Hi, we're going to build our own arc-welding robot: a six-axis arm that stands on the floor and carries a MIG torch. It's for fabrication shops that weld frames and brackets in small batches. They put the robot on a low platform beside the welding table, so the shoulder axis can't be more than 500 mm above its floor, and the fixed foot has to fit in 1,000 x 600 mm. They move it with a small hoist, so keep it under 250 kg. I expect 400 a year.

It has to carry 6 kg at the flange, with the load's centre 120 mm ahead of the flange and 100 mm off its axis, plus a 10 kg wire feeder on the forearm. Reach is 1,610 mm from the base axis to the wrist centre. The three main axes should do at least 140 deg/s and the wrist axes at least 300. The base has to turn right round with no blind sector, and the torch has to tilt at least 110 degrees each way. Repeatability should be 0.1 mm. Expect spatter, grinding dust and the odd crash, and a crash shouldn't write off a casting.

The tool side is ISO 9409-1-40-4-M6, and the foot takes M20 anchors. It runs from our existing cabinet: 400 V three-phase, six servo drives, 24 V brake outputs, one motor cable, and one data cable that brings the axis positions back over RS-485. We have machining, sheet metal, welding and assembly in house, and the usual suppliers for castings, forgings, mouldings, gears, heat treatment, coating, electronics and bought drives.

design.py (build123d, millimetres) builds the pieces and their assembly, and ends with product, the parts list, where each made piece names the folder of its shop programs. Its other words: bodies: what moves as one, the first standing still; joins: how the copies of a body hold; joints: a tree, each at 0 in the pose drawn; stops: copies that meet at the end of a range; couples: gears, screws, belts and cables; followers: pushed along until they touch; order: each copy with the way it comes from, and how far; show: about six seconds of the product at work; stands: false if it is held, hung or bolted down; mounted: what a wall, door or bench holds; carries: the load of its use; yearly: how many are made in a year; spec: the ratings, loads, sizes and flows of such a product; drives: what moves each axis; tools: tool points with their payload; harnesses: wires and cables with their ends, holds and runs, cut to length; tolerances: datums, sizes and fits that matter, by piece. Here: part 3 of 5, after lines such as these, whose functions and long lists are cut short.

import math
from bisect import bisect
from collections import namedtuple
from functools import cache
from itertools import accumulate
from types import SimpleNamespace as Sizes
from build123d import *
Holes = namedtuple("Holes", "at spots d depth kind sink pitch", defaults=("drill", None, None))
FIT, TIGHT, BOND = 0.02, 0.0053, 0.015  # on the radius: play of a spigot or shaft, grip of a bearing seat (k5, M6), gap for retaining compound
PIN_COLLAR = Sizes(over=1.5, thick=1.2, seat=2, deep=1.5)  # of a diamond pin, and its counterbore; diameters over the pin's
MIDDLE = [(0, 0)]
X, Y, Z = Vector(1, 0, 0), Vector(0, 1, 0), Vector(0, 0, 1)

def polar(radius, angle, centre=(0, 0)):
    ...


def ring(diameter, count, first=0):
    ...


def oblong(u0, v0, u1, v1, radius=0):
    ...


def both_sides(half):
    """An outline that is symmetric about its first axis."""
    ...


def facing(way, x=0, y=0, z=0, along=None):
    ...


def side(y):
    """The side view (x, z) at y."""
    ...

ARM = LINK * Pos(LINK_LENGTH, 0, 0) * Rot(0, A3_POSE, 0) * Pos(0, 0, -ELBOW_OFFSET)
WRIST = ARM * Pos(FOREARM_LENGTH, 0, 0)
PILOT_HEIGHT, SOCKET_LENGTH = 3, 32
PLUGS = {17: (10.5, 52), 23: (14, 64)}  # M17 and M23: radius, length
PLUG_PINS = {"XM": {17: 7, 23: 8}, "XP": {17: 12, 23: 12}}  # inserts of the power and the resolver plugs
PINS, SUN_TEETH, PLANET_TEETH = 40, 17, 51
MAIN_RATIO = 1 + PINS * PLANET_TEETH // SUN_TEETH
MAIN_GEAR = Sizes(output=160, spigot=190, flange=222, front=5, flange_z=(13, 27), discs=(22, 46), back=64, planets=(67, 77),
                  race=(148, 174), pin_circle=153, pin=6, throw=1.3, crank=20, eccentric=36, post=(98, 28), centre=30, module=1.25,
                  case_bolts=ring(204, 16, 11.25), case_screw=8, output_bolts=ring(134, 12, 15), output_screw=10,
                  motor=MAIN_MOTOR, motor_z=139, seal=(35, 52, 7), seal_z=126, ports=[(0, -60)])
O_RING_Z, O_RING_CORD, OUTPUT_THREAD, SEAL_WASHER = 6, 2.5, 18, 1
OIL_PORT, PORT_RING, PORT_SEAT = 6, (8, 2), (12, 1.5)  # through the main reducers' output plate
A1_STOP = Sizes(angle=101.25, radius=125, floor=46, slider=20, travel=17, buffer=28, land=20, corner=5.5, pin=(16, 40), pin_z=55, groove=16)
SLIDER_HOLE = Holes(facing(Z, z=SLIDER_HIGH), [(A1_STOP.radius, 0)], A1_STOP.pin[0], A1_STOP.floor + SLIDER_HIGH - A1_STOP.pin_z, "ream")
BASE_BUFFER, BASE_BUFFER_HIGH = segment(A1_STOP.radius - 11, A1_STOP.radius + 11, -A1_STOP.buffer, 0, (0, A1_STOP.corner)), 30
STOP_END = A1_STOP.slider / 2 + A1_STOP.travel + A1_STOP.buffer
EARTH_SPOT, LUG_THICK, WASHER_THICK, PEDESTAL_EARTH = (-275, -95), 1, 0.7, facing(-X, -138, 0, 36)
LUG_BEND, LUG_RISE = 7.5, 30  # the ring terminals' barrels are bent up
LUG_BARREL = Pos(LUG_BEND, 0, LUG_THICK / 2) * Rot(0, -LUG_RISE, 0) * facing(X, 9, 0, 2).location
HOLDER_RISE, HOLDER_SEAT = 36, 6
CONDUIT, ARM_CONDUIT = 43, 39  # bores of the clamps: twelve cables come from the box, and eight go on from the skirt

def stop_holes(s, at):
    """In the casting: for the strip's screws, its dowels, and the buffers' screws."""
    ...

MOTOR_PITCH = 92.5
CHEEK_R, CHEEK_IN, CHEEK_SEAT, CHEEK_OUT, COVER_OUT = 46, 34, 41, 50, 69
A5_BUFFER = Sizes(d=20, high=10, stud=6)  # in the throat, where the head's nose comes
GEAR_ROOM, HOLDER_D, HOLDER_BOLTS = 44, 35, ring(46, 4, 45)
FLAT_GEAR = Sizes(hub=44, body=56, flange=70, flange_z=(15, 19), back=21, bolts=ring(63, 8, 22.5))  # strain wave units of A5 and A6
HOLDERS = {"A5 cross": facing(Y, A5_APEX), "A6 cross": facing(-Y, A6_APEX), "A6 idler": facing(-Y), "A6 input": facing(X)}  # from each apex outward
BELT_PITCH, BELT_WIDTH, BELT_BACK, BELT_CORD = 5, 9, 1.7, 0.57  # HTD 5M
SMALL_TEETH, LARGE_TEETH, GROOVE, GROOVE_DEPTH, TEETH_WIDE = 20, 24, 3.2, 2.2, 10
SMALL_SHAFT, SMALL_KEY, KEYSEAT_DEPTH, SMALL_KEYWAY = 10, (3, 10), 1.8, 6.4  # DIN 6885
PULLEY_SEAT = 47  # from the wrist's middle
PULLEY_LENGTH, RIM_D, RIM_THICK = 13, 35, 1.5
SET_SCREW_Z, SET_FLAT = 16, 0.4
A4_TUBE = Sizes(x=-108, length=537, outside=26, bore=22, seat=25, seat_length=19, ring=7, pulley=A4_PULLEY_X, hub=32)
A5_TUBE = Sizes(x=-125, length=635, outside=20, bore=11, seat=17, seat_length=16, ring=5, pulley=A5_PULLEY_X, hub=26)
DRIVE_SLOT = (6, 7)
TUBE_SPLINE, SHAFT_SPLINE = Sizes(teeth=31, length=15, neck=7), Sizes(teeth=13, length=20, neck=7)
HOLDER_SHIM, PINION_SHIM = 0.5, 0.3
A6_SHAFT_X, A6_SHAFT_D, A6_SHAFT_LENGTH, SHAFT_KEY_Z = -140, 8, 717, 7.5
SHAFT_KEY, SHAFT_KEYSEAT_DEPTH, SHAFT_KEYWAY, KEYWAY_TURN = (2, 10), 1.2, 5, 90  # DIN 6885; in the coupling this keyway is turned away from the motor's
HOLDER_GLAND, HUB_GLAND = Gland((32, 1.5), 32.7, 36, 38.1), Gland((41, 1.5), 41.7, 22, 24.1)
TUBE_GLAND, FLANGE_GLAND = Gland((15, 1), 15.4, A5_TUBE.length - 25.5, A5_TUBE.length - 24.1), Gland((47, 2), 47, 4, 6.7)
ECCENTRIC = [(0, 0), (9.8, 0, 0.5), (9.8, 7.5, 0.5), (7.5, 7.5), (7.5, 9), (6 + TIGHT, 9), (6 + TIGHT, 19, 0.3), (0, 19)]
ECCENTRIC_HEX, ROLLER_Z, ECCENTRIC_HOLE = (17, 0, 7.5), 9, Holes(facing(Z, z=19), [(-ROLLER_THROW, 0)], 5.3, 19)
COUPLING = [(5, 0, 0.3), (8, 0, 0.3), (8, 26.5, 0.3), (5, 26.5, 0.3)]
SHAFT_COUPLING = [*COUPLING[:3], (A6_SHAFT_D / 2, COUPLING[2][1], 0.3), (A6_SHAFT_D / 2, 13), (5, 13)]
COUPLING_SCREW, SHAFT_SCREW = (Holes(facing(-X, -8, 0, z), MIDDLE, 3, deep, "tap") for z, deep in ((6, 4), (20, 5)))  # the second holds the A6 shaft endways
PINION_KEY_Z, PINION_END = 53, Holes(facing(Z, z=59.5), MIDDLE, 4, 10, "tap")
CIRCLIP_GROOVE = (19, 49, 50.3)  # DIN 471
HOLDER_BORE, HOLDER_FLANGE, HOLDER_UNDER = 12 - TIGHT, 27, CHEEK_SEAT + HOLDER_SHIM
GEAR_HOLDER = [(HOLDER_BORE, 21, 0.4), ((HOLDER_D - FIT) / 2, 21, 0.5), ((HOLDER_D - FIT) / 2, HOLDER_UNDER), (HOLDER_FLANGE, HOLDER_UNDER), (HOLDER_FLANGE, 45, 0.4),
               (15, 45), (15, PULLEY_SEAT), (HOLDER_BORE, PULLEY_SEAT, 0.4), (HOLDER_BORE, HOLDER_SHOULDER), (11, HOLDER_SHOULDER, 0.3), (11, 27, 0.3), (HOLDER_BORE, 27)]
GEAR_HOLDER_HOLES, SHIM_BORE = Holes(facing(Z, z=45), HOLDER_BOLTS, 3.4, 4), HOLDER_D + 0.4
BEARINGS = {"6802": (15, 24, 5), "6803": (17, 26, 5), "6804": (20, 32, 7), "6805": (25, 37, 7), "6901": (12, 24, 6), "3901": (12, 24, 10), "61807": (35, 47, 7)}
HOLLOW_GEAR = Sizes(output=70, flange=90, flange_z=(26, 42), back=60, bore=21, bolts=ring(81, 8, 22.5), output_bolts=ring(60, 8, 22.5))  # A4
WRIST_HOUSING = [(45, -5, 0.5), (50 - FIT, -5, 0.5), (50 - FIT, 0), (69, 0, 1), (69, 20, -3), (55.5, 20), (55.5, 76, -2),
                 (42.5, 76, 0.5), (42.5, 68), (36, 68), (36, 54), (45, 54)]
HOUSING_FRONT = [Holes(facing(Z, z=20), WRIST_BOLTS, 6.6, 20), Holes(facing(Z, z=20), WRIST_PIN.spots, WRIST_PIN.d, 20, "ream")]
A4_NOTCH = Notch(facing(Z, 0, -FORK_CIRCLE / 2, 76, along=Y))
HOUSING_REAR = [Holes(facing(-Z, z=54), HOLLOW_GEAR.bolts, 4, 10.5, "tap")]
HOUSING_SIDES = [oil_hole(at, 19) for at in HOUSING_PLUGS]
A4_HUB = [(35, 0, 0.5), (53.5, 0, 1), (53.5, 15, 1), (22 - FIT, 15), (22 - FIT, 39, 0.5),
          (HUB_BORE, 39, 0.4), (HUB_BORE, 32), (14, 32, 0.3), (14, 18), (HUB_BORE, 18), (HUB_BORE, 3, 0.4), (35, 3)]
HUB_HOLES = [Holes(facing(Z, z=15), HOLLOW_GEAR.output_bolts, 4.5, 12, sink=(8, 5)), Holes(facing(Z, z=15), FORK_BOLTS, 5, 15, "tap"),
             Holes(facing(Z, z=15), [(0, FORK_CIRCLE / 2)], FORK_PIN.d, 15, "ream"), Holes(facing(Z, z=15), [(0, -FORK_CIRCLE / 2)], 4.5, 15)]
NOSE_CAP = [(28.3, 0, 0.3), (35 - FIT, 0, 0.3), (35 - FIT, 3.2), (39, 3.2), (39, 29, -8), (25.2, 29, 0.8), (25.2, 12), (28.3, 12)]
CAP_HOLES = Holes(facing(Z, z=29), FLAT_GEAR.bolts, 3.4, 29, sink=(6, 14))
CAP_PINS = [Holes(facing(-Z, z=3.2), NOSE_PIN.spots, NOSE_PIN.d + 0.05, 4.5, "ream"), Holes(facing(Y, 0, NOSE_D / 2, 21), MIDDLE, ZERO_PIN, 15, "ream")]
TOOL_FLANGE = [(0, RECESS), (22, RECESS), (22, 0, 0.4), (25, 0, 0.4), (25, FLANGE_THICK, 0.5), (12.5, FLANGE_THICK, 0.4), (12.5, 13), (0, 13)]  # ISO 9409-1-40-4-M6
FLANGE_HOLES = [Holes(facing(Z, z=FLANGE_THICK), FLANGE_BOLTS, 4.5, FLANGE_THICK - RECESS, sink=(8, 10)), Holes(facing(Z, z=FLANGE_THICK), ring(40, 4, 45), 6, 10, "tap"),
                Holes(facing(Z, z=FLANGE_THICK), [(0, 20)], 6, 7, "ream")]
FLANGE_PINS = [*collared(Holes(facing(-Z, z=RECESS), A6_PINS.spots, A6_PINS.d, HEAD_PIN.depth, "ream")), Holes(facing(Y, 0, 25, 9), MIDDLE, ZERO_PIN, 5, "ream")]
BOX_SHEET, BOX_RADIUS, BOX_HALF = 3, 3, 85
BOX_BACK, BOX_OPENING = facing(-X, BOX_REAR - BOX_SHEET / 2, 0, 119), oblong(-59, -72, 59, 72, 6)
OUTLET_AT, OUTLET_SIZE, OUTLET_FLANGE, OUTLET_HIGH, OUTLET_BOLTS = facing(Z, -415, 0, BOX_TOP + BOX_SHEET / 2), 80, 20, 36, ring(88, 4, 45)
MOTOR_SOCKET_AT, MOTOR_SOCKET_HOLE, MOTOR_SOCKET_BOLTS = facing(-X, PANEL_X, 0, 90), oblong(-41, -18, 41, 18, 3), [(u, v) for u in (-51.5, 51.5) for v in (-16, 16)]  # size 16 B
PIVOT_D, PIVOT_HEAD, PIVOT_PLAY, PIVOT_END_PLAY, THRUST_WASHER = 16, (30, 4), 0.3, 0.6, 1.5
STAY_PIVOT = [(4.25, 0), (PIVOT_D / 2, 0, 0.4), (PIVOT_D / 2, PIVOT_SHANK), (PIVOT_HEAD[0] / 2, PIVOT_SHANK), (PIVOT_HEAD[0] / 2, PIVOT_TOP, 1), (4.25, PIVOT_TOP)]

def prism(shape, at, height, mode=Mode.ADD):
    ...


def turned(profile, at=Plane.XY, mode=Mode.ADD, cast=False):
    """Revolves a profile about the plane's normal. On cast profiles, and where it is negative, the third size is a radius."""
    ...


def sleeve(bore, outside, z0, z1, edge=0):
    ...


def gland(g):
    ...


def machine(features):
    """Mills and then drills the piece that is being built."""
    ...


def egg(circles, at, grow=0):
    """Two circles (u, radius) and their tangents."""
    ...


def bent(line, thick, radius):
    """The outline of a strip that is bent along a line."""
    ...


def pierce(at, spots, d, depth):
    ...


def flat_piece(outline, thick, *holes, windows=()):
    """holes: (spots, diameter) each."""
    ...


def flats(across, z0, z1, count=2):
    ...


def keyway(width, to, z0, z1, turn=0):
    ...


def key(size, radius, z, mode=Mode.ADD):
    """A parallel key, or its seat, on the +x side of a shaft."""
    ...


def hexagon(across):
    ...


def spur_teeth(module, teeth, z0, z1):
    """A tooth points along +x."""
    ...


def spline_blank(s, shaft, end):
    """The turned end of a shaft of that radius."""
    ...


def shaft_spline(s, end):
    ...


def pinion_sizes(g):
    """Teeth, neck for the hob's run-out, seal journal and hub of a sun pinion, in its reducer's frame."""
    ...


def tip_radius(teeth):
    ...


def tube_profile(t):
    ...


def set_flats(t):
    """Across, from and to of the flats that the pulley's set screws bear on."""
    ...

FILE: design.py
def make_a4_tube():
    width, depth = DRIVE_SLOT
    with BuildPart() as part:
        turned(tube_profile(A4_TUBE))
        flats(*set_flats(A4_TUBE))
        prism(oblong(-width / 2, -depth, width / 2, depth, width / 2), facing(X, -20, 0, A4_TUBE.length), 40, Mode.SUBTRACT)
    return part.part


def make_a5_tube():
    with BuildPart() as part:
        turned(tube_profile(A5_TUBE))
        gland(TUBE_GLAND)
        flats(*set_flats(A5_TUBE))
        shaft_spline(TUBE_SPLINE, A5_TUBE.length)
    return part.part


A6_SHAFT = [(0, 0), (A6_SHAFT_D / 2, 0, 1.5), *spline_blank(SHAFT_SPLINE, A6_SHAFT_D / 2, A6_SHAFT_LENGTH), (0, A6_SHAFT_LENGTH)]


def make_a6_shaft():
    with BuildPart() as part:
        turned(A6_SHAFT)
        key(SHAFT_KEY, A6_SHAFT_D / 2, SHAFT_KEY_Z, Mode.SUBTRACT)
        shaft_spline(SHAFT_SPLINE, A6_SHAFT_LENGTH)
    return part.part


def make_eccentric_bush():
    with BuildPart() as part:
        turned(ECCENTRIC)
        flats(*ECCENTRIC_HEX, 6)
        machine([ECCENTRIC_HOLE])
    return part.part


def make_stay_pivot():
    with BuildPart() as part:
        turned(STAY_PIVOT)
    return part.part


def keyed_sleeve(profile, *set_screws):
    turned(profile)
    keyway(SMALL_KEY[0], SMALL_KEYWAY, 0, COUPLING[-1][1])
    machine(set_screws)


def make_coupling():
    with BuildPart() as part:
        keyed_sleeve(COUPLING, COUPLING_SCREW)
    return part.part


def make_shaft_coupling():
    with BuildPart() as part:
        keyed_sleeve(SHAFT_COUPLING, COUPLING_SCREW, SHAFT_SCREW)
        keyway(SHAFT_KEY[0], SHAFT_KEYWAY, 0, COUPLING[-1][1], KEYWAY_TURN)
    return part.part


def make_gear_holder():
    with BuildPart() as part:
        turned(GEAR_HOLDER)
        gland(HOLDER_GLAND)
        machine([GEAR_HOLDER_HOLES])
    return part.part


def make_holder_shim():
    return flat_piece(2 * HOLDER_FLANGE, HOLDER_SHIM, (HOLDER_BOLTS, GEAR_HOLDER_HOLES.d), windows=[SHIM_BORE])


def make_wrist_housing():
    with BuildPart() as part:
        turned(WRIST_HOUSING)
        machine(HOUSING_FRONT + HOUSING_REAR + HOUSING_SIDES[0] + HOUSING_SIDES[1] + [A4_NOTCH])
    return part.part


def make_a4_hub():
    with BuildPart() as part:
        turned(A4_HUB)
        gland(HUB_GLAND)
        machine(HUB_HOLES)
    return part.part


def make_nose_cap():
    with BuildPart() as part:
        turned(NOSE_CAP)
        machine([CAP_HOLES, *CAP_PINS])
    return part.part


def make_tool_flange():
    with BuildPart() as part:
        turned(TOOL_FLANGE)
        gland(FLANGE_GLAND)
        machine(FLANGE_HOLES + FLANGE_PINS)
    return part.part


# ================================================================ bought pieces
SCREW_HEADS = {3: (5.5, 2.5), 4: (7, 3), 5: (8.5, 4), 6: (10, 5), 8: (13, 6), 10: (16, 8)}  # ISO 4762: head, key
NUTS = {4: (7, 3.2), 5: (8, 4.7), 6: (10, 5.2), 8: (13, 6.8)}  # ISO 4032: across flats, height
WASHERS = {5: (5.3, 10, 1), 8: (8.4, 16, 1.6), 10: (10.5, 20, 2)}  # ISO 7089, 300 HV: bore, outside, thickness
SHOULDER_THREAD = 9.5  # ISO 7379, size 6


def revolved(profile, socket=None):
    """A round bought piece; socket: across flats, from, to."""
    with BuildPart() as part:
        turned(profile)
        if socket:
            prism(hexagon(socket[0]), facing(Z, z=socket[1]), socket[2] - socket[1], Mode.SUBTRACT)
    return part.part


def make_screw(d, length):
    head, hex_key = SCREW_HEADS[d]
    return revolved([(0, -length), (d / 2, -length, 0.4), (d / 2, 0), (head / 2, 0), (head / 2, d, d / 12), (0, d)], (hex_key, 0.45 * d, d))


def make_button_screw(d, length):
    return revolved([(0, -length), (d / 2, -length, 0.4), (d / 2, 0), (0.95 * d, 0), (0.95 * d, 0.1 * d), (0.72 * d, 0.4 * d), (0.4 * d, 0.55 * d), (0, 0.55 * d)], (0.6 * d, 0.2 * d, d))


def make_shoulder_bolt(length):
    return revolved([(0, -length - SHOULDER_THREAD), (2.5, -length - SHOULDER_THREAD, 0.4), (2.5, -length), (2.99, -length), (2.99, 0), (5, 0), (5, 4.5, 0.4), (0, 4.5)], (3, 2, 4.5))


def make_washer(d):
    bore, outside, thick = WASHERS[d]
    return revolved(sleeve(bore, outside, 0, thick))


def make_dowel(d, length):
    return revolved(sleeve(0, d, 0, length, d / 10))


def make_diamond_pin(d, length, sunk):
    """The shank (m6) is pressed in up to the collar; the head slides in its hole on two lands, toward +y and -y."""
    r, head, collar, shank = d / 2 + TIGHT, (d - FIT) / 2, (d + PIN_COLLAR.over) / 2, sunk - PIN_COLLAR.deep
    (u, v), top = polar(head, 82), shank + PIN_COLLAR.thick
    with BuildPart() as part:
        turned([(0, 0), (r, 0, d / 10), (r, shank), (collar, shank), (collar, top), (head, top), (head, length, d / 10), (0, length)])
        for along in (X, -X):
            prism(both_sides([(0.4 * d, 0), (u, v), (d, v)]), facing(Z, z=top, along=along), length - top, Mode.SUBTRACT)
    return part.part


def make_stud_buffer():
    b = A5_BUFFER
    return revolved([(0, -b.stud), (3, -b.stud, 0.4), (3, 0), (b.d / 2, 0), (b.d / 2, b.high, -1), (0, b.high)])


def make_plain_ring(bore, outside, width, play=0, grip=0):
    return revolved(sleeve(bore + play, outside + grip, 0, width, 0.3))


def make_shim_ring(bore, outside, thick):
    return revolved(sleeve(bore + 0.1, outside, 0, thick))


def make_nut(d):
    across, height = NUTS[d]
    with BuildPart() as part:
        prism(hexagon(across), Plane.XY, height)
        Hole(d / 2)
    return part.part


def make_lock_nut():
    across, height = NUTS[8]
    with BuildPart() as part:
        prism(hexagon(across), Plane.XY, height)
        turned(sleeve(0, 12.2, 1, 9.2, 0.9))
        Hole(4)
    return part.part


def make_spacer(d, across, length):
    """Hexagon spacer with a stud below and a tapped hole on top."""
    with BuildPart() as part:
        prism(hexagon(across), Plane.XY, length)
        prism(d, Plane.XY, -2 * d)
        prism(d, facing(Z, z=length), -12, Mode.SUBTRACT)
    return part.part


def make_bearing_ring(name, outer):
    bore, outside, width = BEARINGS[name]
    split_d = bore + 0.32 * (outside - bore)
    return revolved(sleeve(split_d + 0.1, outside, 0, width, 0.3) if outer else sleeve(bore, split_d, 0, width))


def make_lip_seal(bore, outside, width):
    r, rim = bore / 2, outside / 2
    u, v = min((rim - r) / 5, 1), min(width / 7, 1)
    return revolved([(r + u, width), (rim, width), (rim, 0, 0.4 * u), (rim - 1.5 * u, 0), (rim - 1.5 * u, width - 2 * v), (r + 2.5 * u, width - 2 * v),
                     (r + 2 * u, v), (r + 0.6 * u, v), (r, 2 * v), (r, 2.6 * v)])


def belt_teeth(free_spans):
    """A belt's teeth are drawn along its free spans."""
    with BuildSketch() as teeth:
        for a, b in free_spans:
            with Locations(*(a + (b - a).normalized() * s for s in range(12, int((b - a).length) - 10, BELT_PITCH))):
                Circle(1.25)
    extrude(teeth.sketch, BELT_WIDTH, dir=Z)


def make_motor_belt():
    ra, rb = tip_radius(SMALL_TEETH), tip_radius(LARGE_TEETH)
    angle = math.degrees(math.acos((ra - rb) / MOTOR_PITCH))
    with BuildPart() as part:
        extrude(egg(((0, ra), (MOTOR_PITCH, rb)), Plane.XY, BELT_BACK), BELT_WIDTH, dir=Z)
        extrude(egg(((0, ra), (MOTOR_PITCH, rb)), Plane.XY), BELT_WIDTH, dir=Z, mode=Mode.SUBTRACT)
        belt_teeth([(Vector(polar(ra + 0.4, hand)), Vector(polar(rb + 0.4, hand, (MOTOR_PITCH, 0)))) for hand in (angle, -angle)])
    return part.part


def make_fork_belt(apex, roller):
    """Round two equal pulleys; the roller bends one span in."""
    far, tip, wheel = Vector(-apex, 0), tip_radius(SMALL_TEETH), Vector(roller[0] - apex, roller[1])
    apart = tip + BELT_BACK + BEARINGS["3901"][1] / 2
    dips = [math.asin(apart / math.hypot(run, wheel.Y)) - math.atan2(wheel.Y, run) for run in (wheel.X, far.X - wheel.X)]
    a, b = (Vector(hand * math.sin(dip), math.cos(dip)) for hand, dip in zip((1, -1), dips))
    with BuildPart() as part:
        for r, mode in ((tip + BELT_BACK, Mode.ADD), (tip, Mode.SUBTRACT)):
            knee = wheel - (a + b) * ((apart - r) / (1 + a.dot(b)))
            prism([(-r, -r, r), (far.X + r, -r, r), (far.X + r, r * (1 - b.X) / b.Y, r), (knee.X, knee.Y, apart - r), (-r, r * (1 + a.X) / a.Y, r)], Plane.XY, BELT_WIDTH, mode)
        r = tip + 0.4
        belt_teeth([(-Y * r, far - Y * r), (a * r, wheel - a * (apart - r)), (far + b * r, wheel - b * (apart - r))])
    return part.part


def motor_rooms(m):
    """Where the front and rear bearings start; from and to of the windings, brake and resolver."""
    width, wound = m.bearing[1], round(0.6 * m.length)
    brake = wound + width + 14
    resolver = brake + round(0.1 * m.length) + 4
    return Sizes(bearings=(4, wound + 10), stator=(width + 14, wound), brake=(brake, resolver - 4), resolver=(resolver, resolver + 10))


def motor_sockets(m):
    """The plane of each socket's mouth, and its thread: power, then resolver."""
    way = Vector(m.socket_way).normalized()
    return [(Plane(Vector(m.socket_out, y, z) + way * SOCKET_LENGTH, z_dir=way), size) for y, z, size in m.sockets]


def make_motor_housing(m):
    half, r, bore, seat, free = m.frame / 2, motor_rooms(m), m.stator / 2, m.bearing[0] / 2, m.journal / 2 + 0.5
    with BuildPart() as part:
        with BuildSketch(facing(Z, z=m.flange)) as frame:
            Rectangle(m.frame, m.frame)
            chamfer(frame.vertices(), m.corner)
            with PolarLocations(m.circle / 2 + 5, 4, 45):
                SlotCenterToCenter(10, 2 * m.screw + 1, mode=Mode.SUBTRACT)
        extrude(amount=m.length - m.flange)
        for z in (r.stator[0], r.brake[0]):  # seams of the end shields
            with BuildSketch(facing(Z, z=z)):
                Rectangle(m.frame + 2, m.frame + 2)
                Rectangle(m.frame - 1.6, m.frame - 1.6, mode=Mode.SUBTRACT)
            extrude(amount=1, mode=Mode.SUBTRACT)
        prism(oblong(-half, -half, half, half, m.round), Plane.XY, m.flange)
        turned([(0, -PILOT_HEIGHT), (m.pilot / 2 - FIT, -PILOT_HEIGHT, 0.5), (m.pilot / 2 - FIT, 0), (0, 0)])
        pierce(facing(Z, z=m.flange), ring(m.circle, 4, 45), 1.1 * m.screw, m.flange)
        for (mouth, size), (y, z, _) in zip(motor_sockets(m), m.sockets):
            turned([(0, 0), (size / 2 + 2, 0), (size / 2 + 2, m.socket_out - half + size / 2 + 3, -4), (0, m.socket_out - half + size / 2 + 3)], facing(X, half - 1, y, z))
            prism(size, mouth, -SOCKET_LENGTH)
        front, rear = r.bearings
        turned([(0, -5), (free, -5), (free, front), (seat, front), (seat, front + m.bearing[1]), (bore, front + m.bearing[1]), (bore, rear), (seat, rear),
                (seat, r.brake[0]), (bore - 4, r.brake[0]), (bore - 4, r.resolver[0]), (seat, r.resolver[0]), (seat, m.length - 5), (0, m.length - 5)], mode=Mode.SUBTRACT)
    return part.part


def make_motor_stator(m):
    (z0, z1), r0, r1 = motor_rooms(m).stator, m.rotor / 2 + 0.6, m.stator / 2
    return revolved([(r0, z0), (r0 + 2, z0), (r0 + 2, z0 - 8, -3), (r1 - 2, z0 - 8, -3), (r1 - 2, z0), (r1, z0),
                     (r1, z1), (r1 - 2, z1), (r1 - 2, z1 + 8, -3), (r0 + 2, z1 + 8, -3), (r0 + 2, z1), (r0, z1)])


def make_motor_rotor(m):
    r, shaft, journal = motor_rooms(m), m.shaft / 2 - FIT / 2, m.journal / 2
    with BuildPart() as part:
        turned([(0, -m.reach), (shaft, -m.reach, 0.5), (shaft, -m.collar), (journal, -m.collar), (journal, r.stator[0]), (m.rotor / 2, r.stator[0]),
                (m.rotor / 2, r.stator[1]), (journal, r.stator[1]), (journal, r.resolver[1]), (0, r.resolver[1])])
        key(m.key, m.shaft / 2, -(m.collar + m.reach) / 2)
        prism(m.end_screw, facing(Z, z=-m.reach), 3 * m.end_screw, Mode.SUBTRACT)
    return part.part


def crank_radius(g):
    return g.module * (SUN_TEETH + PLANET_TEETH) / 2


def main_bearings(g):
    return (g.discs[0] - 10, g.discs[1])


def make_pin_housing(g):
    spigot, race, (f0, f1), (d0, d1) = g.spigot / 2 - FIT, g.race[1] / 2, g.flange_z, g.discs
    with BuildPart() as part:
        turned([(g.output / 2 + 0.2, g.front), (spigot, g.front, 0.5), (spigot, f0), (g.flange / 2, f0, 0.5), (g.flange / 2, f1), (spigot, f1), (spigot, g.back, 1),
                (race, g.back), (race, d1), (g.pin_circle / 2 + 0.5, d1), (g.pin_circle / 2 + 0.5, d0), (race, d0), (race, d0 - 10), (g.output / 2 + 0.2, d0 - 10)])
        turned(sleeve(g.spigot - 4, g.spigot + 2, f1 + O_RING_Z - 1.7, f1 + O_RING_Z + 1.7), mode=Mode.SUBTRACT)
        with BuildSketch(facing(Z, z=d0)):
            with PolarLocations(g.pin_circle / 2, PINS):
                Circle(g.pin / 2)
        extrude(amount=d1 - d0)
        pierce(facing(Z, z=f1), g.case_bolts, 1.1 * g.case_screw, f1 - f0)
    return part.part


def make_carrier(g):
    """Output plate, posts and holding plate."""
    race, (d0, d1) = g.race[0] / 2, g.discs
    with BuildPart() as part:
        turned([(0, 0), (g.output / 2 - FIT, 0, 0.5), (g.output / 2 - FIT, d0 - 10.05), (race, d0 - 10.05), (race, d0 - 0.1), (0, d0 - 0.1)])
        turned([(g.centre / 2, d1 + 0.1), (race, d1 + 0.1), (race, d1 + 10.05), (race + 4, d1 + 10.05), (race + 4, g.back), (g.centre / 2, g.back)])
        with BuildSketch(facing(Z, z=d0 - 1)):
            with PolarLocations(g.post[0] / 2, 3, 60):
                Circle(g.post[1] / 2)
        extrude(amount=d1 - d0 + 2)
        pierce(facing(Z, z=g.back), ring(2 * crank_radius(g), 3), g.crank + 0.06, g.back - 8)
        pierce(facing(-Z), g.output_bolts, g.output_screw, OUTPUT_THREAD)
        pierce(facing(Z, z=d0), g.ports, OIL_PORT, d0)
    return part.part


def make_cycloid_disc(g, hand):
    """hand: 1 or -1, the side to which its eccentrics point."""
    points, big = [], g.pin_circle / 2
    for k in range(8 * (PINS - 1)):
        t = 45 * k / (PINS - 1)
        pin = Vector(polar(big, t)) - Vector(polar(hand * g.throw, PINS * t))
        normal = (Vector(polar(big, t)) - Vector(polar(hand * g.throw * PINS, PINS * t))).normalized()
        points.append(pin - normal * (g.pin / 2 + 0.18))
    with BuildPart() as part:
        with BuildSketch():
            with BuildLine():
                for k in range(0, len(points), 2):
                    ThreePointArc(points[k - 2], points[k - 1], points[k])
            make_face()
            Circle(g.centre / 2, mode=Mode.SUBTRACT)
            with PolarLocations(crank_radius(g), 3):
                Circle(g.eccentric / 2 + 0.04, mode=Mode.SUBTRACT)
            with PolarLocations(g.post[0] / 2, 3, 60):
                Circle(g.post[1] / 2 + g.throw + 0.5, mode=Mode.SUBTRACT)
        extrude(amount=(g.discs[1] - g.discs[0]) / 2 - 0.2)
    return part.part


def make_crank(g):
    """With its planet gear's seat and two eccentrics, needle bearings included."""
    half = (g.discs[1] - g.discs[0]) / 2
    with BuildPart() as part:
        turned([(0, 8.1), (g.crank / 2, 8.1), (g.crank / 2, g.planets[0]), (g.crank / 2 - 2, g.planets[0]), (g.crank / 2 - 2, g.planets[1]), (0, g.planets[1])])
        for k, hand in enumerate((1, -1)):
            prism(g.eccentric, facing(Z, hand * g.throw, 0, g.discs[0] + k * half + 0.1), half - 0.2)
    return part.part


def make_planet(g):
    with BuildPart() as part:
        turned(sleeve(g.crank - 4, g.module * (PLANET_TEETH + 2), *g.planets))
        spur_teeth(g.module, PLANET_TEETH, *g.planets)
    return part.part


def make_flat_case():
    """Circular spline and case of the A5 and A6 reducers."""
    g = FLAT_GEAR
    with BuildPart() as part:
        turned([(22.05, 3.5), (g.body / 2 - FIT, 3.5, 0.4), (g.body / 2 - FIT, g.flange_z[0]), (g.flange / 2 - FIT, g.flange_z[0]), (g.flange / 2 - FIT, g.flange_z[1], 0.3),
                (20, g.flange_z[1]), (20, g.back - 0.5), (7.05, g.back - 0.5), (7.05, 17.1), (24.55, 17.1), (24.55, 9.95), (22.05, 9.95)])
        pierce(facing(Z, z=g.flange_z[1]), g.bolts, 3.4, 4)
    return part.part


def make_flexspline(bolts, pins):
    with BuildPart() as part:
        turned([(0, 0), (FLAT_GEAR.hub / 2 - FIT, 0, 0.4), (FLAT_GEAR.hub / 2 - FIT, 10), (24.5, 10), (24.5, 17), (23.9, 17), (23.9, 11), (0, 11)])
        pierce(facing(-Z), bolts, 4, 8)
        machine([pins])
    return part.part


def make_wave_generator():
    back = FLAT_GEAR.back
    with BuildPart() as part:
        turned([(0, 12), (23.85, 12), (23.85, 17), (7, 17), (7, back - 0.45), (8, back - 0.45), (8, back), (5 - FIT / 2, back), (5 - FIT / 2, back + 12.5, 0.3), (0, back + 12.5)])
        key(SMALL_KEY, SMALL_SHAFT / 2, back + 6)
        prism(4, facing(Z, z=back + 12.5), -12, Mode.SUBTRACT)
    return part.part


def make_hollow_flexspline():
    """With the outer ring of the crossed roller bearing."""
    g = HOLLOW_GEAR
    with BuildPart() as part:
        turned([(31.1, 26), (g.flange / 2 - FIT, 26, 0.5), (g.flange / 2 - FIT, 42), (30, 42), (30, 47), (15.05, 47), (15.05, 40), (24.4, 40), (24.4, 10),
                (25, 10), (25, 39), (31.1, 39), (31.1, 36.05), (35.05, 32), (31.1, 27.95)])
        pierce(facing(Z, z=g.flange_z[1]), g.bolts, 4.5, 16)
    return part.part


def make_hollow_output():
    """Circular spline, with the inner ring of the crossed roller bearing."""
    g = HOLLOW_GEAR
    with BuildPart() as part:
        turned([(15.05, 0), (g.output / 2 - FIT, 0, 0.5), (g.output / 2 - FIT, 25.5), (31, 25.5), (31, 28), (35, 32), (31, 36), (31, 38.5),
                (26, 38.5), (26, 20), (25.05, 20), (25.05, 9), (15.05, 9)])
        pierce(facing(-Z), g.output_bolts, 4, 12)
    return part.part


def make_hollow_generator():
    back, bore = HOLLOW_GEAR.back, HOLLOW_GEAR.bore / 2
    with BuildPart() as part:
        turned([(bore, 2), (15, 2), (15, 9.05), (17, 9.05), (17, 11), (24.35, 11), (24.35, 19), (17, 19), (17, 39.95), (15, 39.95),
                (15, back), (12.5, back, 0.5), (12.5, back - 12), (bore, back - 12)])
        for way in (X, -X):  # dogs that the tube's slots drive
            prism(oblong(-2.97, -3, 2.97, 7.5, 2.9), facing(way, z=back - 12).offset(bore), 3)
    return part.part


def make_plug(size):
    r, length = PLUGS[size]
    return revolved([(0, 0), (size / 2, 0), (size / 2, -7), (r, -7, 0.6), (r, 12, 0.6), (r - 1.5, 12), (r - 1.5, length - 14), (r - 0.5, length - 14), (r - 0.5, length, 3), (0, length)])


def conduit_ring(bore, hole):
    """A hinged ring, shut, on a foot with one screw; the conduit runs along x and can turn in it."""
    with BuildPart() as part:
        turned(sleeve(bore, bore + 21, -14, 14, -3), facing(X, z=HOLDER_RISE))
        prism(oblong(-12, -16, 12, 16, 3), Plane.XY, 12)
        machine([hole])
    return part.part


def make_conduit_holder(bore):
    return conduit_ring(bore, Holes(facing(Z, z=2 * HOLDER_RISE), MIDDLE, 6.6, 2 * HOLDER_RISE, sink=(11, 2 * HOLDER_RISE - HOLDER_SEAT)))


def make_link_clamp():
    return conduit_ring(ARM_CONDUIT, Holes(facing(-Z), MIDDLE, 6, 12.5))


def make_conduit_outlet():
    half = OUTLET_SIZE / 2
    with BuildPart() as part:
        prism(oblong(-half, -half, half, half, 8), Plane.XY, OUTLET_FLANGE)
        turned([(0, OUTLET_FLANGE), (30, OUTLET_FLANGE), (30, 24), (26, 28), (26, OUTLET_HIGH, 1.5), (0, OUTLET_HIGH)])
        Hole(CONDUIT / 2)
        pierce(facing(Z, z=OUTLET_FLANGE), OUTLET_BOLTS, 6.6, OUTLET_FLANGE)
    return part.part


def make_motor_socket():
    with BuildPart() as part:
        prism(oblong(-57, -22, 57, 22, 4), Plane.XY, 4)
        prism(oblong(-46, -21, 46, 21, 4), Plane.XY, 26)
        prism(oblong(-40, -17, 40, 17, 3), Plane.XY, -12)  # the insert in its earth frame
        prism(oblong(-41, -17, 41, 17, 3), facing(Z, z=12), 14, Mode.SUBTRACT)
        pierce(facing(Z, z=4), MOTOR_SOCKET_BOLTS, 4.5, 4)
    return part.part


def make_motor_brake(m):
    return revolved(sleeve(m.journal + 1, m.stator - 8, *motor_rooms(m).brake))


def make_motor_resolver(m):
    return revolved(sleeve(m.journal + 1, m.bearing[0], *motor_rooms(m).resolver))


def make_motor_bearing(m):
    return revolved(sleeve(m.journal + 0.06, m.bearing[0], 0, m.bearing[1]))


def make_main_bearing(g):
    return revolved(sleeve(g.race[0] + 0.06, g.race[1], 0, 10))


def make_o_ring(bore, cord):
    with BuildPart() as part:
        Torus((bore + cord) / 2, cord / 2)
    return part.part


def make_ring_terminal():
    knee = (LUG_BEND, LUG_THICK / 2)
    with BuildPart() as part:
        turned(sleeve(6.5, 11, 0, LUG_THICK))
        prism(bent([(4, knee[1]), knee, polar(5, LUG_RISE, knee)], LUG_THICK, 1), side(2), 4)
        turned(sleeve(3.6, 5.6, -6, 0), Plane(LUG_BARREL))
    return part.part


def make_lock_washer():
    return revolved(sleeve(6.4, 11, 0, WASHER_THICK))


def make_seal_washer():
    return revolved(sleeve(6.1, 10, 0, SEAL_WASHER))


def make_thrust_washer():
    return revolved(sleeve(PIVOT_D + 0.2, PIVOT_HEAD[0], 0, THRUST_WASHER))


def make_set_screw(d, length):
    return revolved(sleeve(0, d, -length, 0, 0.35), (d / 2, -1.5, 0))


def make_key(width, length):
    with BuildPart() as part:
        prism(oblong(-width / 2, -length / 2, width / 2, length / 2, width / 2), Plane.XY, width)
    return part.part


def make_circlip():
    with BuildPart() as part:
        turned(sleeve(CIRCLIP_GROOVE[0], 23.6, 0, 1.2))
        keyway(3, 13, 0, 1.2)
    return part.part


def make_oil_plug():
    return revolved(sleeve(0, 10, -8, 0, 0.5), (5, -4, 0))


def make_data_socket():
    return revolved([(0, -10), (10, -10, 0.5), (10, 0), (14, 0), (14, 4), (11.5, 4), (11.5, 22, 0.5), (9, 22), (9, 10), (0, 10)])


def make_socket_nut():
    with BuildPart() as part:
        prism(hexagon(24), Plane.XY, 4)
        Hole(10)
    return part.part


def make_dust_cap():
    return revolved([(0, 0), (11.5, 0), (11.5, -10), (14, -10), (14, 5, -3), (0, 5)])


# ================================================================ where each copy stands, and the order in which they go together
COPIES, BODIES, JOINS, JOINTS, COUPLES, DRIVES, CABLE_ENDS, EARTH_ENDS, CLAMPS = {}, {"base": []}, [], [], [], [], {}, {}, {}
FOLLOWERS, STOPS = [], []
WORLD = Location()


def on(frame, at):
    return frame * at.location


def flipped(at, height=0):
    return at * Pos(0, 0, height) * Rot(180, 0, 0)


def point(at, x=0, y=0, z=0):
    return [round(v, 3) for v in (at * Pos(x, y, z)).position]


def way(at, local=Z):
    return [round(v, 6) for v in (at * Pos(local)).position - at.position]


def place(piece, body, at):
    COPIES.setdefault(piece, []).append(at)
    BODIES.setdefault(body, []).append(name := f"{piece}-{len(COPIES[piece])}")
    return name


def put(copies, at=None, travel=0):
    """A step of the order; the copies come down the z of "at"."""
    return {"put": copies if isinstance(copies, list) else [copies], **({"from": way(at), "travel": travel} if travel else {})}


def group(name, steps, at, travel):
    return [{"group": name, "steps": steps}, put("@" + name, at, travel)]


def screws(d, length, body, at, spots=MIDDLE, kind="Screw"):
    return put([place(f"{kind} M{d}x{length}", body, at * Pos(*spot)) for spot in spots], at, length + 1)


def box_nuts(d, outside, spots):
    """They come in through the box's open back."""
    places = [flipped(outside.location * Pos(*spot), -BOX_SHEET) for spot in spots]
    return [sideways(fitting(f"Nut M{d}", "base", at, 40), list(BOX_BACK.offset(60).origin - Vector(point(at, z=40)))) for at in places]


def washered(d, length, body, at, spots, paint="", travel=40):
    """Screws on hardened washers."""
    return [put([place(f"{paint}washer".capitalize() + f" M{d}", body, at * Pos(*spot)) for spot in spots], at, travel),
            {**screws(d, length, body, at * Pos(0, 0, WASHERS[d][2]), spots, f"{paint}screw".capitalize()), "travel": travel}]


def dowels(holes, length, body, frame, host):
    """Pins that are pressed to the bottom of these holes."""
    at = on(frame, holes.at)
    return put([joined(f"Dowel {holes.d}x{length}", body, at * Pos(*spot, -holes.depth), host, "press") for spot in holes.spots], at, length)


def locating_pins(holes, length, body, frame, host):
    """A dowel, and a diamond pin that is relieved toward it."""
    at, (a, b) = on(frame, holes.at.offset(-holes.depth)), holes.spots
    places = {"Dowel": at * Pos(*a), "Diamond pin": on(at, facing(Z, *b, along=Vector(b) - Vector(a)))}
    return put([joined(f"{kind} {holes.d}x{length}", body, spot, host, "press") for kind, spot in places.items()], at, length)


def timing_pin(hole, length, body, frame, host):
    """A diamond pin beside a spigot, relieved toward its axis."""
    at, (spot,) = on(frame, hole.at.offset(-hole.depth)), hole.spots
    return put(joined(f"Diamond pin {hole.d}x{length}", body, on(at, facing(Z, *spot, along=Vector(spot))), host, "press"), at, length)


def o_ring(size, body, at):
    return place("O-ring {}x{}".format(*size), body, at)


def in_gland(g, body, at, toward, travel):
    return put(o_ring(g.ring, body, at * Pos(0, 0, (g.z0 + g.z1) / 2)), toward, travel)


def port_ring(body, at):
    return put(o_ring(PORT_RING, body, at * Pos(*MAIN_GEAR.ports[0], -PORT_SEAT[1] / 2)), at, 10)


def shaft_seal(piece, body, at, host, toward, travel):
    """Its open side, which faces the oil, lies on "at"."""
    return put(joined(piece, body, at, host, "press"), toward, travel)


def ring_terminal(name, body, host, at, heading):
    """The end of an earth lead, and the toothed washer over it."""
    lug_at = at * Rot(0, 0, heading)
    lug = place("Ring terminal", body, lug_at)
    EARTH_ENDS[name] = {"on": host, "drawn": lug, "by": "ring M6", "at": point(lug_at * LUG_BARREL), "out": way(lug_at * LUG_BARREL)}
    return [put(lug, lug_at, 15), fitting("Lock washer", body, at * Pos(0, 0, LUG_THICK))]


def earth_screw(name, body, host, at, heading, length=12):
    return [*ring_terminal(name, body, host, at, heading), screws(6, length, body, at * Pos(0, 0, LUG_THICK + WASHER_THICK), kind="Earth screw")]


def earth_nut(name, body, host, at, heading):
    return [*ring_terminal(name, body, host, at, heading), fitting("Nut M6", body, at * Pos(0, 0, LUG_THICK + WASHER_THICK))]


def sideways(step, move):
    """The same step, for copies that first come in from the side."""
    return {"put": step["put"], "path": [[v * step["travel"] for v in step["from"]], move]}

def bearing(size, at, shaft, seat, inner="press", outer="press"):
    """shaft, seat: the body and the copy that each ring sits on. An outer ring with one shoulder only would loosen in warm aluminium,
    so it is set in a retaining compound that a puller breaks."""
    rings = [place(f"Bearing {size} {which} ring", body, at) for which, (body, _) in (("inner", shaft), ("outer", seat))]
    JOINS.extend([copy, host, how] for copy, (_, host), how in zip(rings, (shaft, seat), (inner, outer)) if how)
    return rings


def joined(piece, body, at, host, how):
    JOINS.append([name := place(piece, body, at), host, how])
    return name


def hinge(name, parent, at, moves=None, limits=None, pose=0):
    JOINTS.append({"name": name, "type": "hinge", "on": parent, "moves": moves or name, "at": point(at), "axis": way(at),
                   **({"range": [v - pose for v in limits]} if limits else {})})


def couple(follows, drive, between, **how):
    COUPLES.append({"follows": follows, "drive": drive, "between": between, **how})


def servo(axis, size, m, at, body, turning, turn=0, **rating):
    """The parts of a motor, housing and rotor first, and the step that plugs it in."""
    rooms = motor_rooms(m)
    parts = [place(f"{size} motor housing", body, at), place(f"{size} motor rotor", turning, at * Rot(0, 0, turn)),
             *(place(f"{size} motor {part}", body, at) for part in ("stator", "brake", "resolver")),
             *(place(f"{size} motor bearing", body, at * Pos(0, 0, z)) for z in rooms.bearings)]
    DRIVES.append({"joint": axis, "by": [parts[2], parts[1]], "brake": True, **rating})
    plugs = []
    for use, (mouth, thread) in zip(("XM", "XP"), motor_sockets(m)):
        plugs.append(place(f"Plug M{thread}", body, on(at, mouth)))
        CABLE_ENDS[use + axis[1]] = {"on": parts[0], "drawn": plugs[-1], "by": f"M{thread} {PLUG_PINS[use][thread]}", "at": point(on(at, mouth), z=PLUGS[thread][1]),
                                     "out": way(on(at, mouth)), "keyed": "coded insert, marked with its axis", "fitted_in_place": True}
    return parts, put(plugs, on(at, mouth), 9)


def main_drive(axis, size, g, frame, at, case, output, end_screw, clock, turn, sense, **rating):
    """Reducer, seal, pinion and motor of a main axis. case: the body and the casting that carry them; output: the carrier's body;
    clock, turn: the angles of the motor's sockets and of the carrier; sense: 1 if the carrier turns with the joint, -1 if the case does.
    Gives the steps that fit the reducer, and those that fit the motor."""
    (body, casting), at, half = case, on(frame, at), (g.discs[1] - g.discs[0]) / 2
    gears = at * Rot(0, 0, turn)
    housing, carrier = place(f"{size} reducer pin housing", body, at), place(f"{size} reducer carrier", output, gears)
    unit = [housing, carrier, *(place(f"{size} reducer bearing", body, at * Pos(0, 0, z)) for z in main_bearings(g))]
    cranks, planets = [], []
    discs = [place(f"{size} reducer {name} disc", f"{axis} {name} disc", gears * Pos(hand * g.throw, 0, g.discs[0] + k * half + 0.1))
             for k, (name, hand) in enumerate((("front", 1), ("rear", -1)))]
    for k, spot in enumerate(ring(2 * crank_radius(g), 3)):
        name = f"{axis} crank {k + 1}"
        cranks.append(place(f"{size} reducer crank", name, gears * Pos(*spot)))
        planets.append(place(f"{size} reducer planet", name, gears * Pos(*spot) * Rot(0, 0, 120 * k * (1 + SUN_TEETH / PLANET_TEETH))))
        hinge(name, output, gears * Pos(*spot, g.discs[0]))
    for k, (name, hand) in enumerate((("front", 1), ("rear", -1))):
        hinge(f"{axis} {name} disc", f"{axis} crank 1", gears * Pos(crank_radius(g) + hand * g.throw, 0, g.discs[0] + (k + 0.5) * half))
        couple(f"{axis} {name} disc", f"{axis} crank 1", [discs[k], cranks[0]], ratio=-1, unit=True)
    spigot_ring = place(f"{size} O-ring", body, at * Pos(0, 0, g.flange_z[1] + O_RING_Z))
    seal = joined(f"{size} lip seal", body, at * Pos(0, 0, g.seal_z), casting, "press")
    reducer = [*group(f"{axis} reducer", [put(unit + discs + cranks + planets), put(spigot_ring, at, 40)], flipped(at), 70),
               screws(g.case_screw, 30, body, flipped(at, g.flange_z[0]), g.case_bolts, "Painted screw"), put(seal, at, 90)]
    rotor, m = f"{axis} rotor", g.motor
    parts, plugging = servo(axis, size, m, at * Pos(0, 0, g.motor_z) * Rot(0, 0, clock), body, rotor, turn - clock, **rating)
    pinion, nose = place(f"{size} pinion", rotor, gears), flipped(at, pinion_sizes(g).teeth[0])
    hinge(rotor, body, at * Pos(0, 0, g.motor_z))
    couple(rotor, axis, [pinion, planets[0]], ratio=MAIN_RATIO * sense, planet=True)
    couple(f"{axis} crank 1", axis, [discs[0], housing], ratio=-PINS * sense, planet=True, unit=True)
    for k in (2, 3):
        couple(f"{axis} crank {k}", axis, [planets[k - 1], pinion], ratio=-PINS * sense, planet=True)
    motor = [*group(f"{axis} motor", [put(parts), put(pinion, flipped(at), 40), fitting("Seal washer", rotor, nose),
                                      screws(m.end_screw, end_screw, rotor, nose * Pos(0, 0, SEAL_WASHER))], at, 120),
             screws(m.screw, 25, body, at * Pos(0, 0, g.motor_z + m.flange) * Rot(0, 0, clock), ring(m.circle, 4, 45)), plugging]
    return reducer, motor


def clamp(name, piece, body, at):
    CLAMPS[name] = {"by": place(piece, body, at), "at": point(at, z=HOLDER_RISE), "along": way(at, X)}
    return CLAMPS[name]["by"]


def holder(name, body, at, length=16, piece="Conduit holder"):
    copy = clamp(name, piece, body, at)
    return [put(copy, at, 20), {**screws(6, length, body, at * Pos(0, 0, HOLDER_SEAT)), "travel": 2 * HOLDER_RISE + length}]


def stop(name, s, body, casting, at, length):
    bolts, pins, studs = stop_holes(s, Plane.XY)
    start = at * Rot(0, 0, s.start)
    first = flipped(start, s.thick) if s.buffer else start * Pos(2 * s.circle) * Rot(0, 0, 180)
    shank = s.thick - s.sink[1]
    return [locating_pins(pins, 30, body, at, casting), fitting(f"{name} strip", body, at, 30),
            screws(8, length, body, at * Pos(0, 0, s.thick - s.sink[0]), bolts.spots),
            put([place(f"{name} buffer", body, end) for end in (first, at * Rot(0, 0, s.end))], at, 30),
            put([place(f"Shoulder bolt 6x{shank}", body, at * Pos(*spot, shank)) for spot in studs.spots], at, 35)]


def trailing_stop(pedestal):
    s, at = A1_STOP, Rot(0, 0, A1_STOP.angle) * Pos(0, 0, A1_STOP.floor)
    slider = place("Stop slider", "A1 stop", at)
    pinning = dowels(SLIDER_HOLE, s.pin[1], "A1 stop", at, slider)
    buffers = [joined("Base buffer", "base", end, pedestal, "glue") for end in (flipped(at * Rot(0, 0, -STOP_END), BASE_BUFFER_HIGH), at * Rot(0, 0, STOP_END))]
    hinge("A1 stop", "base", at, limits=(-s.travel, s.travel))
    FOLLOWERS.append({"joint": "A1 stop", "between": [pinning["put"][0], "Column-1"], "pushed": True})
    STOPS.extend({"joint": "A1 stop", "at": end, "between": [slider, buffer]} for end, buffer in zip((-s.travel, s.travel), buffers))
    return [put(buffers, at, 40), *group("trailing stop", [put(slider), pinning], at, 40)]


def fitting(piece, body, at, travel=15):
    return put(place(piece, body, at), at, travel)


def pulley(body, at):
    """Gives the pulley, its step, and the steps for its rim and end screw."""
    copy, top = place("Pulley", body, at), at * Pos(0, 0, PULLEY_LENGTH)
    return copy, put(copy, at, 16), [fitting("Pulley rim", body, top), screws(4, 10, body, top * Pos(0, 0, RIM_THICK), kind="Button screw")]


def coupling(body, at, piece="Coupling"):
    return [fitting(piece, body, at), fitting("Set screw M3x3", body, on(at, COUPLING_SCREW.at), 6)]


def parallel_key(body, at, z, shaft=SMALL_SHAFT, depth=KEYSEAT_DEPTH, piece="Key"):
    return fitting(piece, body, on(at, facing(X, shaft / 2 - depth, 0, z)), 5)


def belt(piece, body, start, toward, follows, drive, wheels):
    origin = Vector(point(start, z=3.5))
    axis = Vector(way(start))
    run = Vector(toward) - origin
    copy = place(piece, body, Plane(origin, x_dir=run - axis * run.dot(axis), z_dir=axis).location)
    couple(follows, drive, wheels, belt=copy)
    return copy


def cartridge(name, body, parent):
    """A bevel pinion on two bearings in its holder. Its turns count against the parent, which carries its mate."""
    at = on(WRIST, HOLDERS[name])
    sleeve_copy, pinion = place("Gear holder", body, at), place("Cross pinion", name, at)
    inner, outer = (bearing("6901", at * Pos(0, 0, z), (name, pinion), (body, sleeve_copy)) for z in (21, 41))
    hinge(name, parent, at * Pos(0, 0, 34))
    steps = [put(sleeve_copy), in_gland(HOLDER_GLAND, body, at, flipped(at), 20), shaft_seal("Pinion seal", body, at * Pos(0, 0, 29), sleeve_copy, flipped(at), 15),
             put(inner, flipped(at), 8), put(pinion, flipped(at), 42), put(joined("Seal track", name, at * Pos(0, 0, 27), pinion, "press"), at, 35), put(outer, at, 20),
             parallel_key(name, at, PINION_KEY_Z), *(coupling(name, at * Pos(0, 0, PULLEY_SEAT)) if body == "head" else [])]
    shim = fitting("Holder shim", body, at * Pos(0, 0, CHEEK_SEAT), 60)
    return Sizes(at=at, pinion=pinion, holder=sleeve_copy, steps=[shim, *group(f"{name} holder", steps, at, 80), screws(3, 10, body, on(at, GEAR_HOLDER_HOLES.at), HOLDER_BOLTS)])


def tensioner(axis, at, band, wheel):
    """The bush is turned by its hexagon until the belt sounds right, and its screw then clamps it."""
    bush, body = place("Eccentric bush", "fork", at), f"{axis} roller"
    rings = bearing("3901", at * Pos(0, 0, ROLLER_Z), ("fork", bush), (body, None), outer=None)
    hinge(body, "fork", at * Pos(0, 0, ROLLER_Z + 5))
    couple(body, f"{axis} cross", [rings[1], wheel], belt=band, crossed=True)
    return [*group(body, [put(bush), put(rings, at, 12)], at, 25), screws(5, 30, "fork", on(at, ECCENTRIC_HOLE.at), ECCENTRIC_HOLE.spots, "Button screw")]


def drive_tube(axis, t):
    body, at, wheel_at = f"{axis} tube", on(ARM, facing(X, t.x)), on(ARM, facing(X, t.pulley))
    tube, wheel = place(f"{axis} tube", body, at), place(f"{axis} pulley", body, wheel_at)
    grubs = [fitting("Set screw M3x4", body, on(wheel_at, facing(w, z=SET_SCREW_Z).offset(t.seat / 2 - SET_FLAT + 4)), 8) for w in (X, -X)]
    return Sizes(body=body, at=at, tube=tube, pulley=wheel, grubs=grubs)
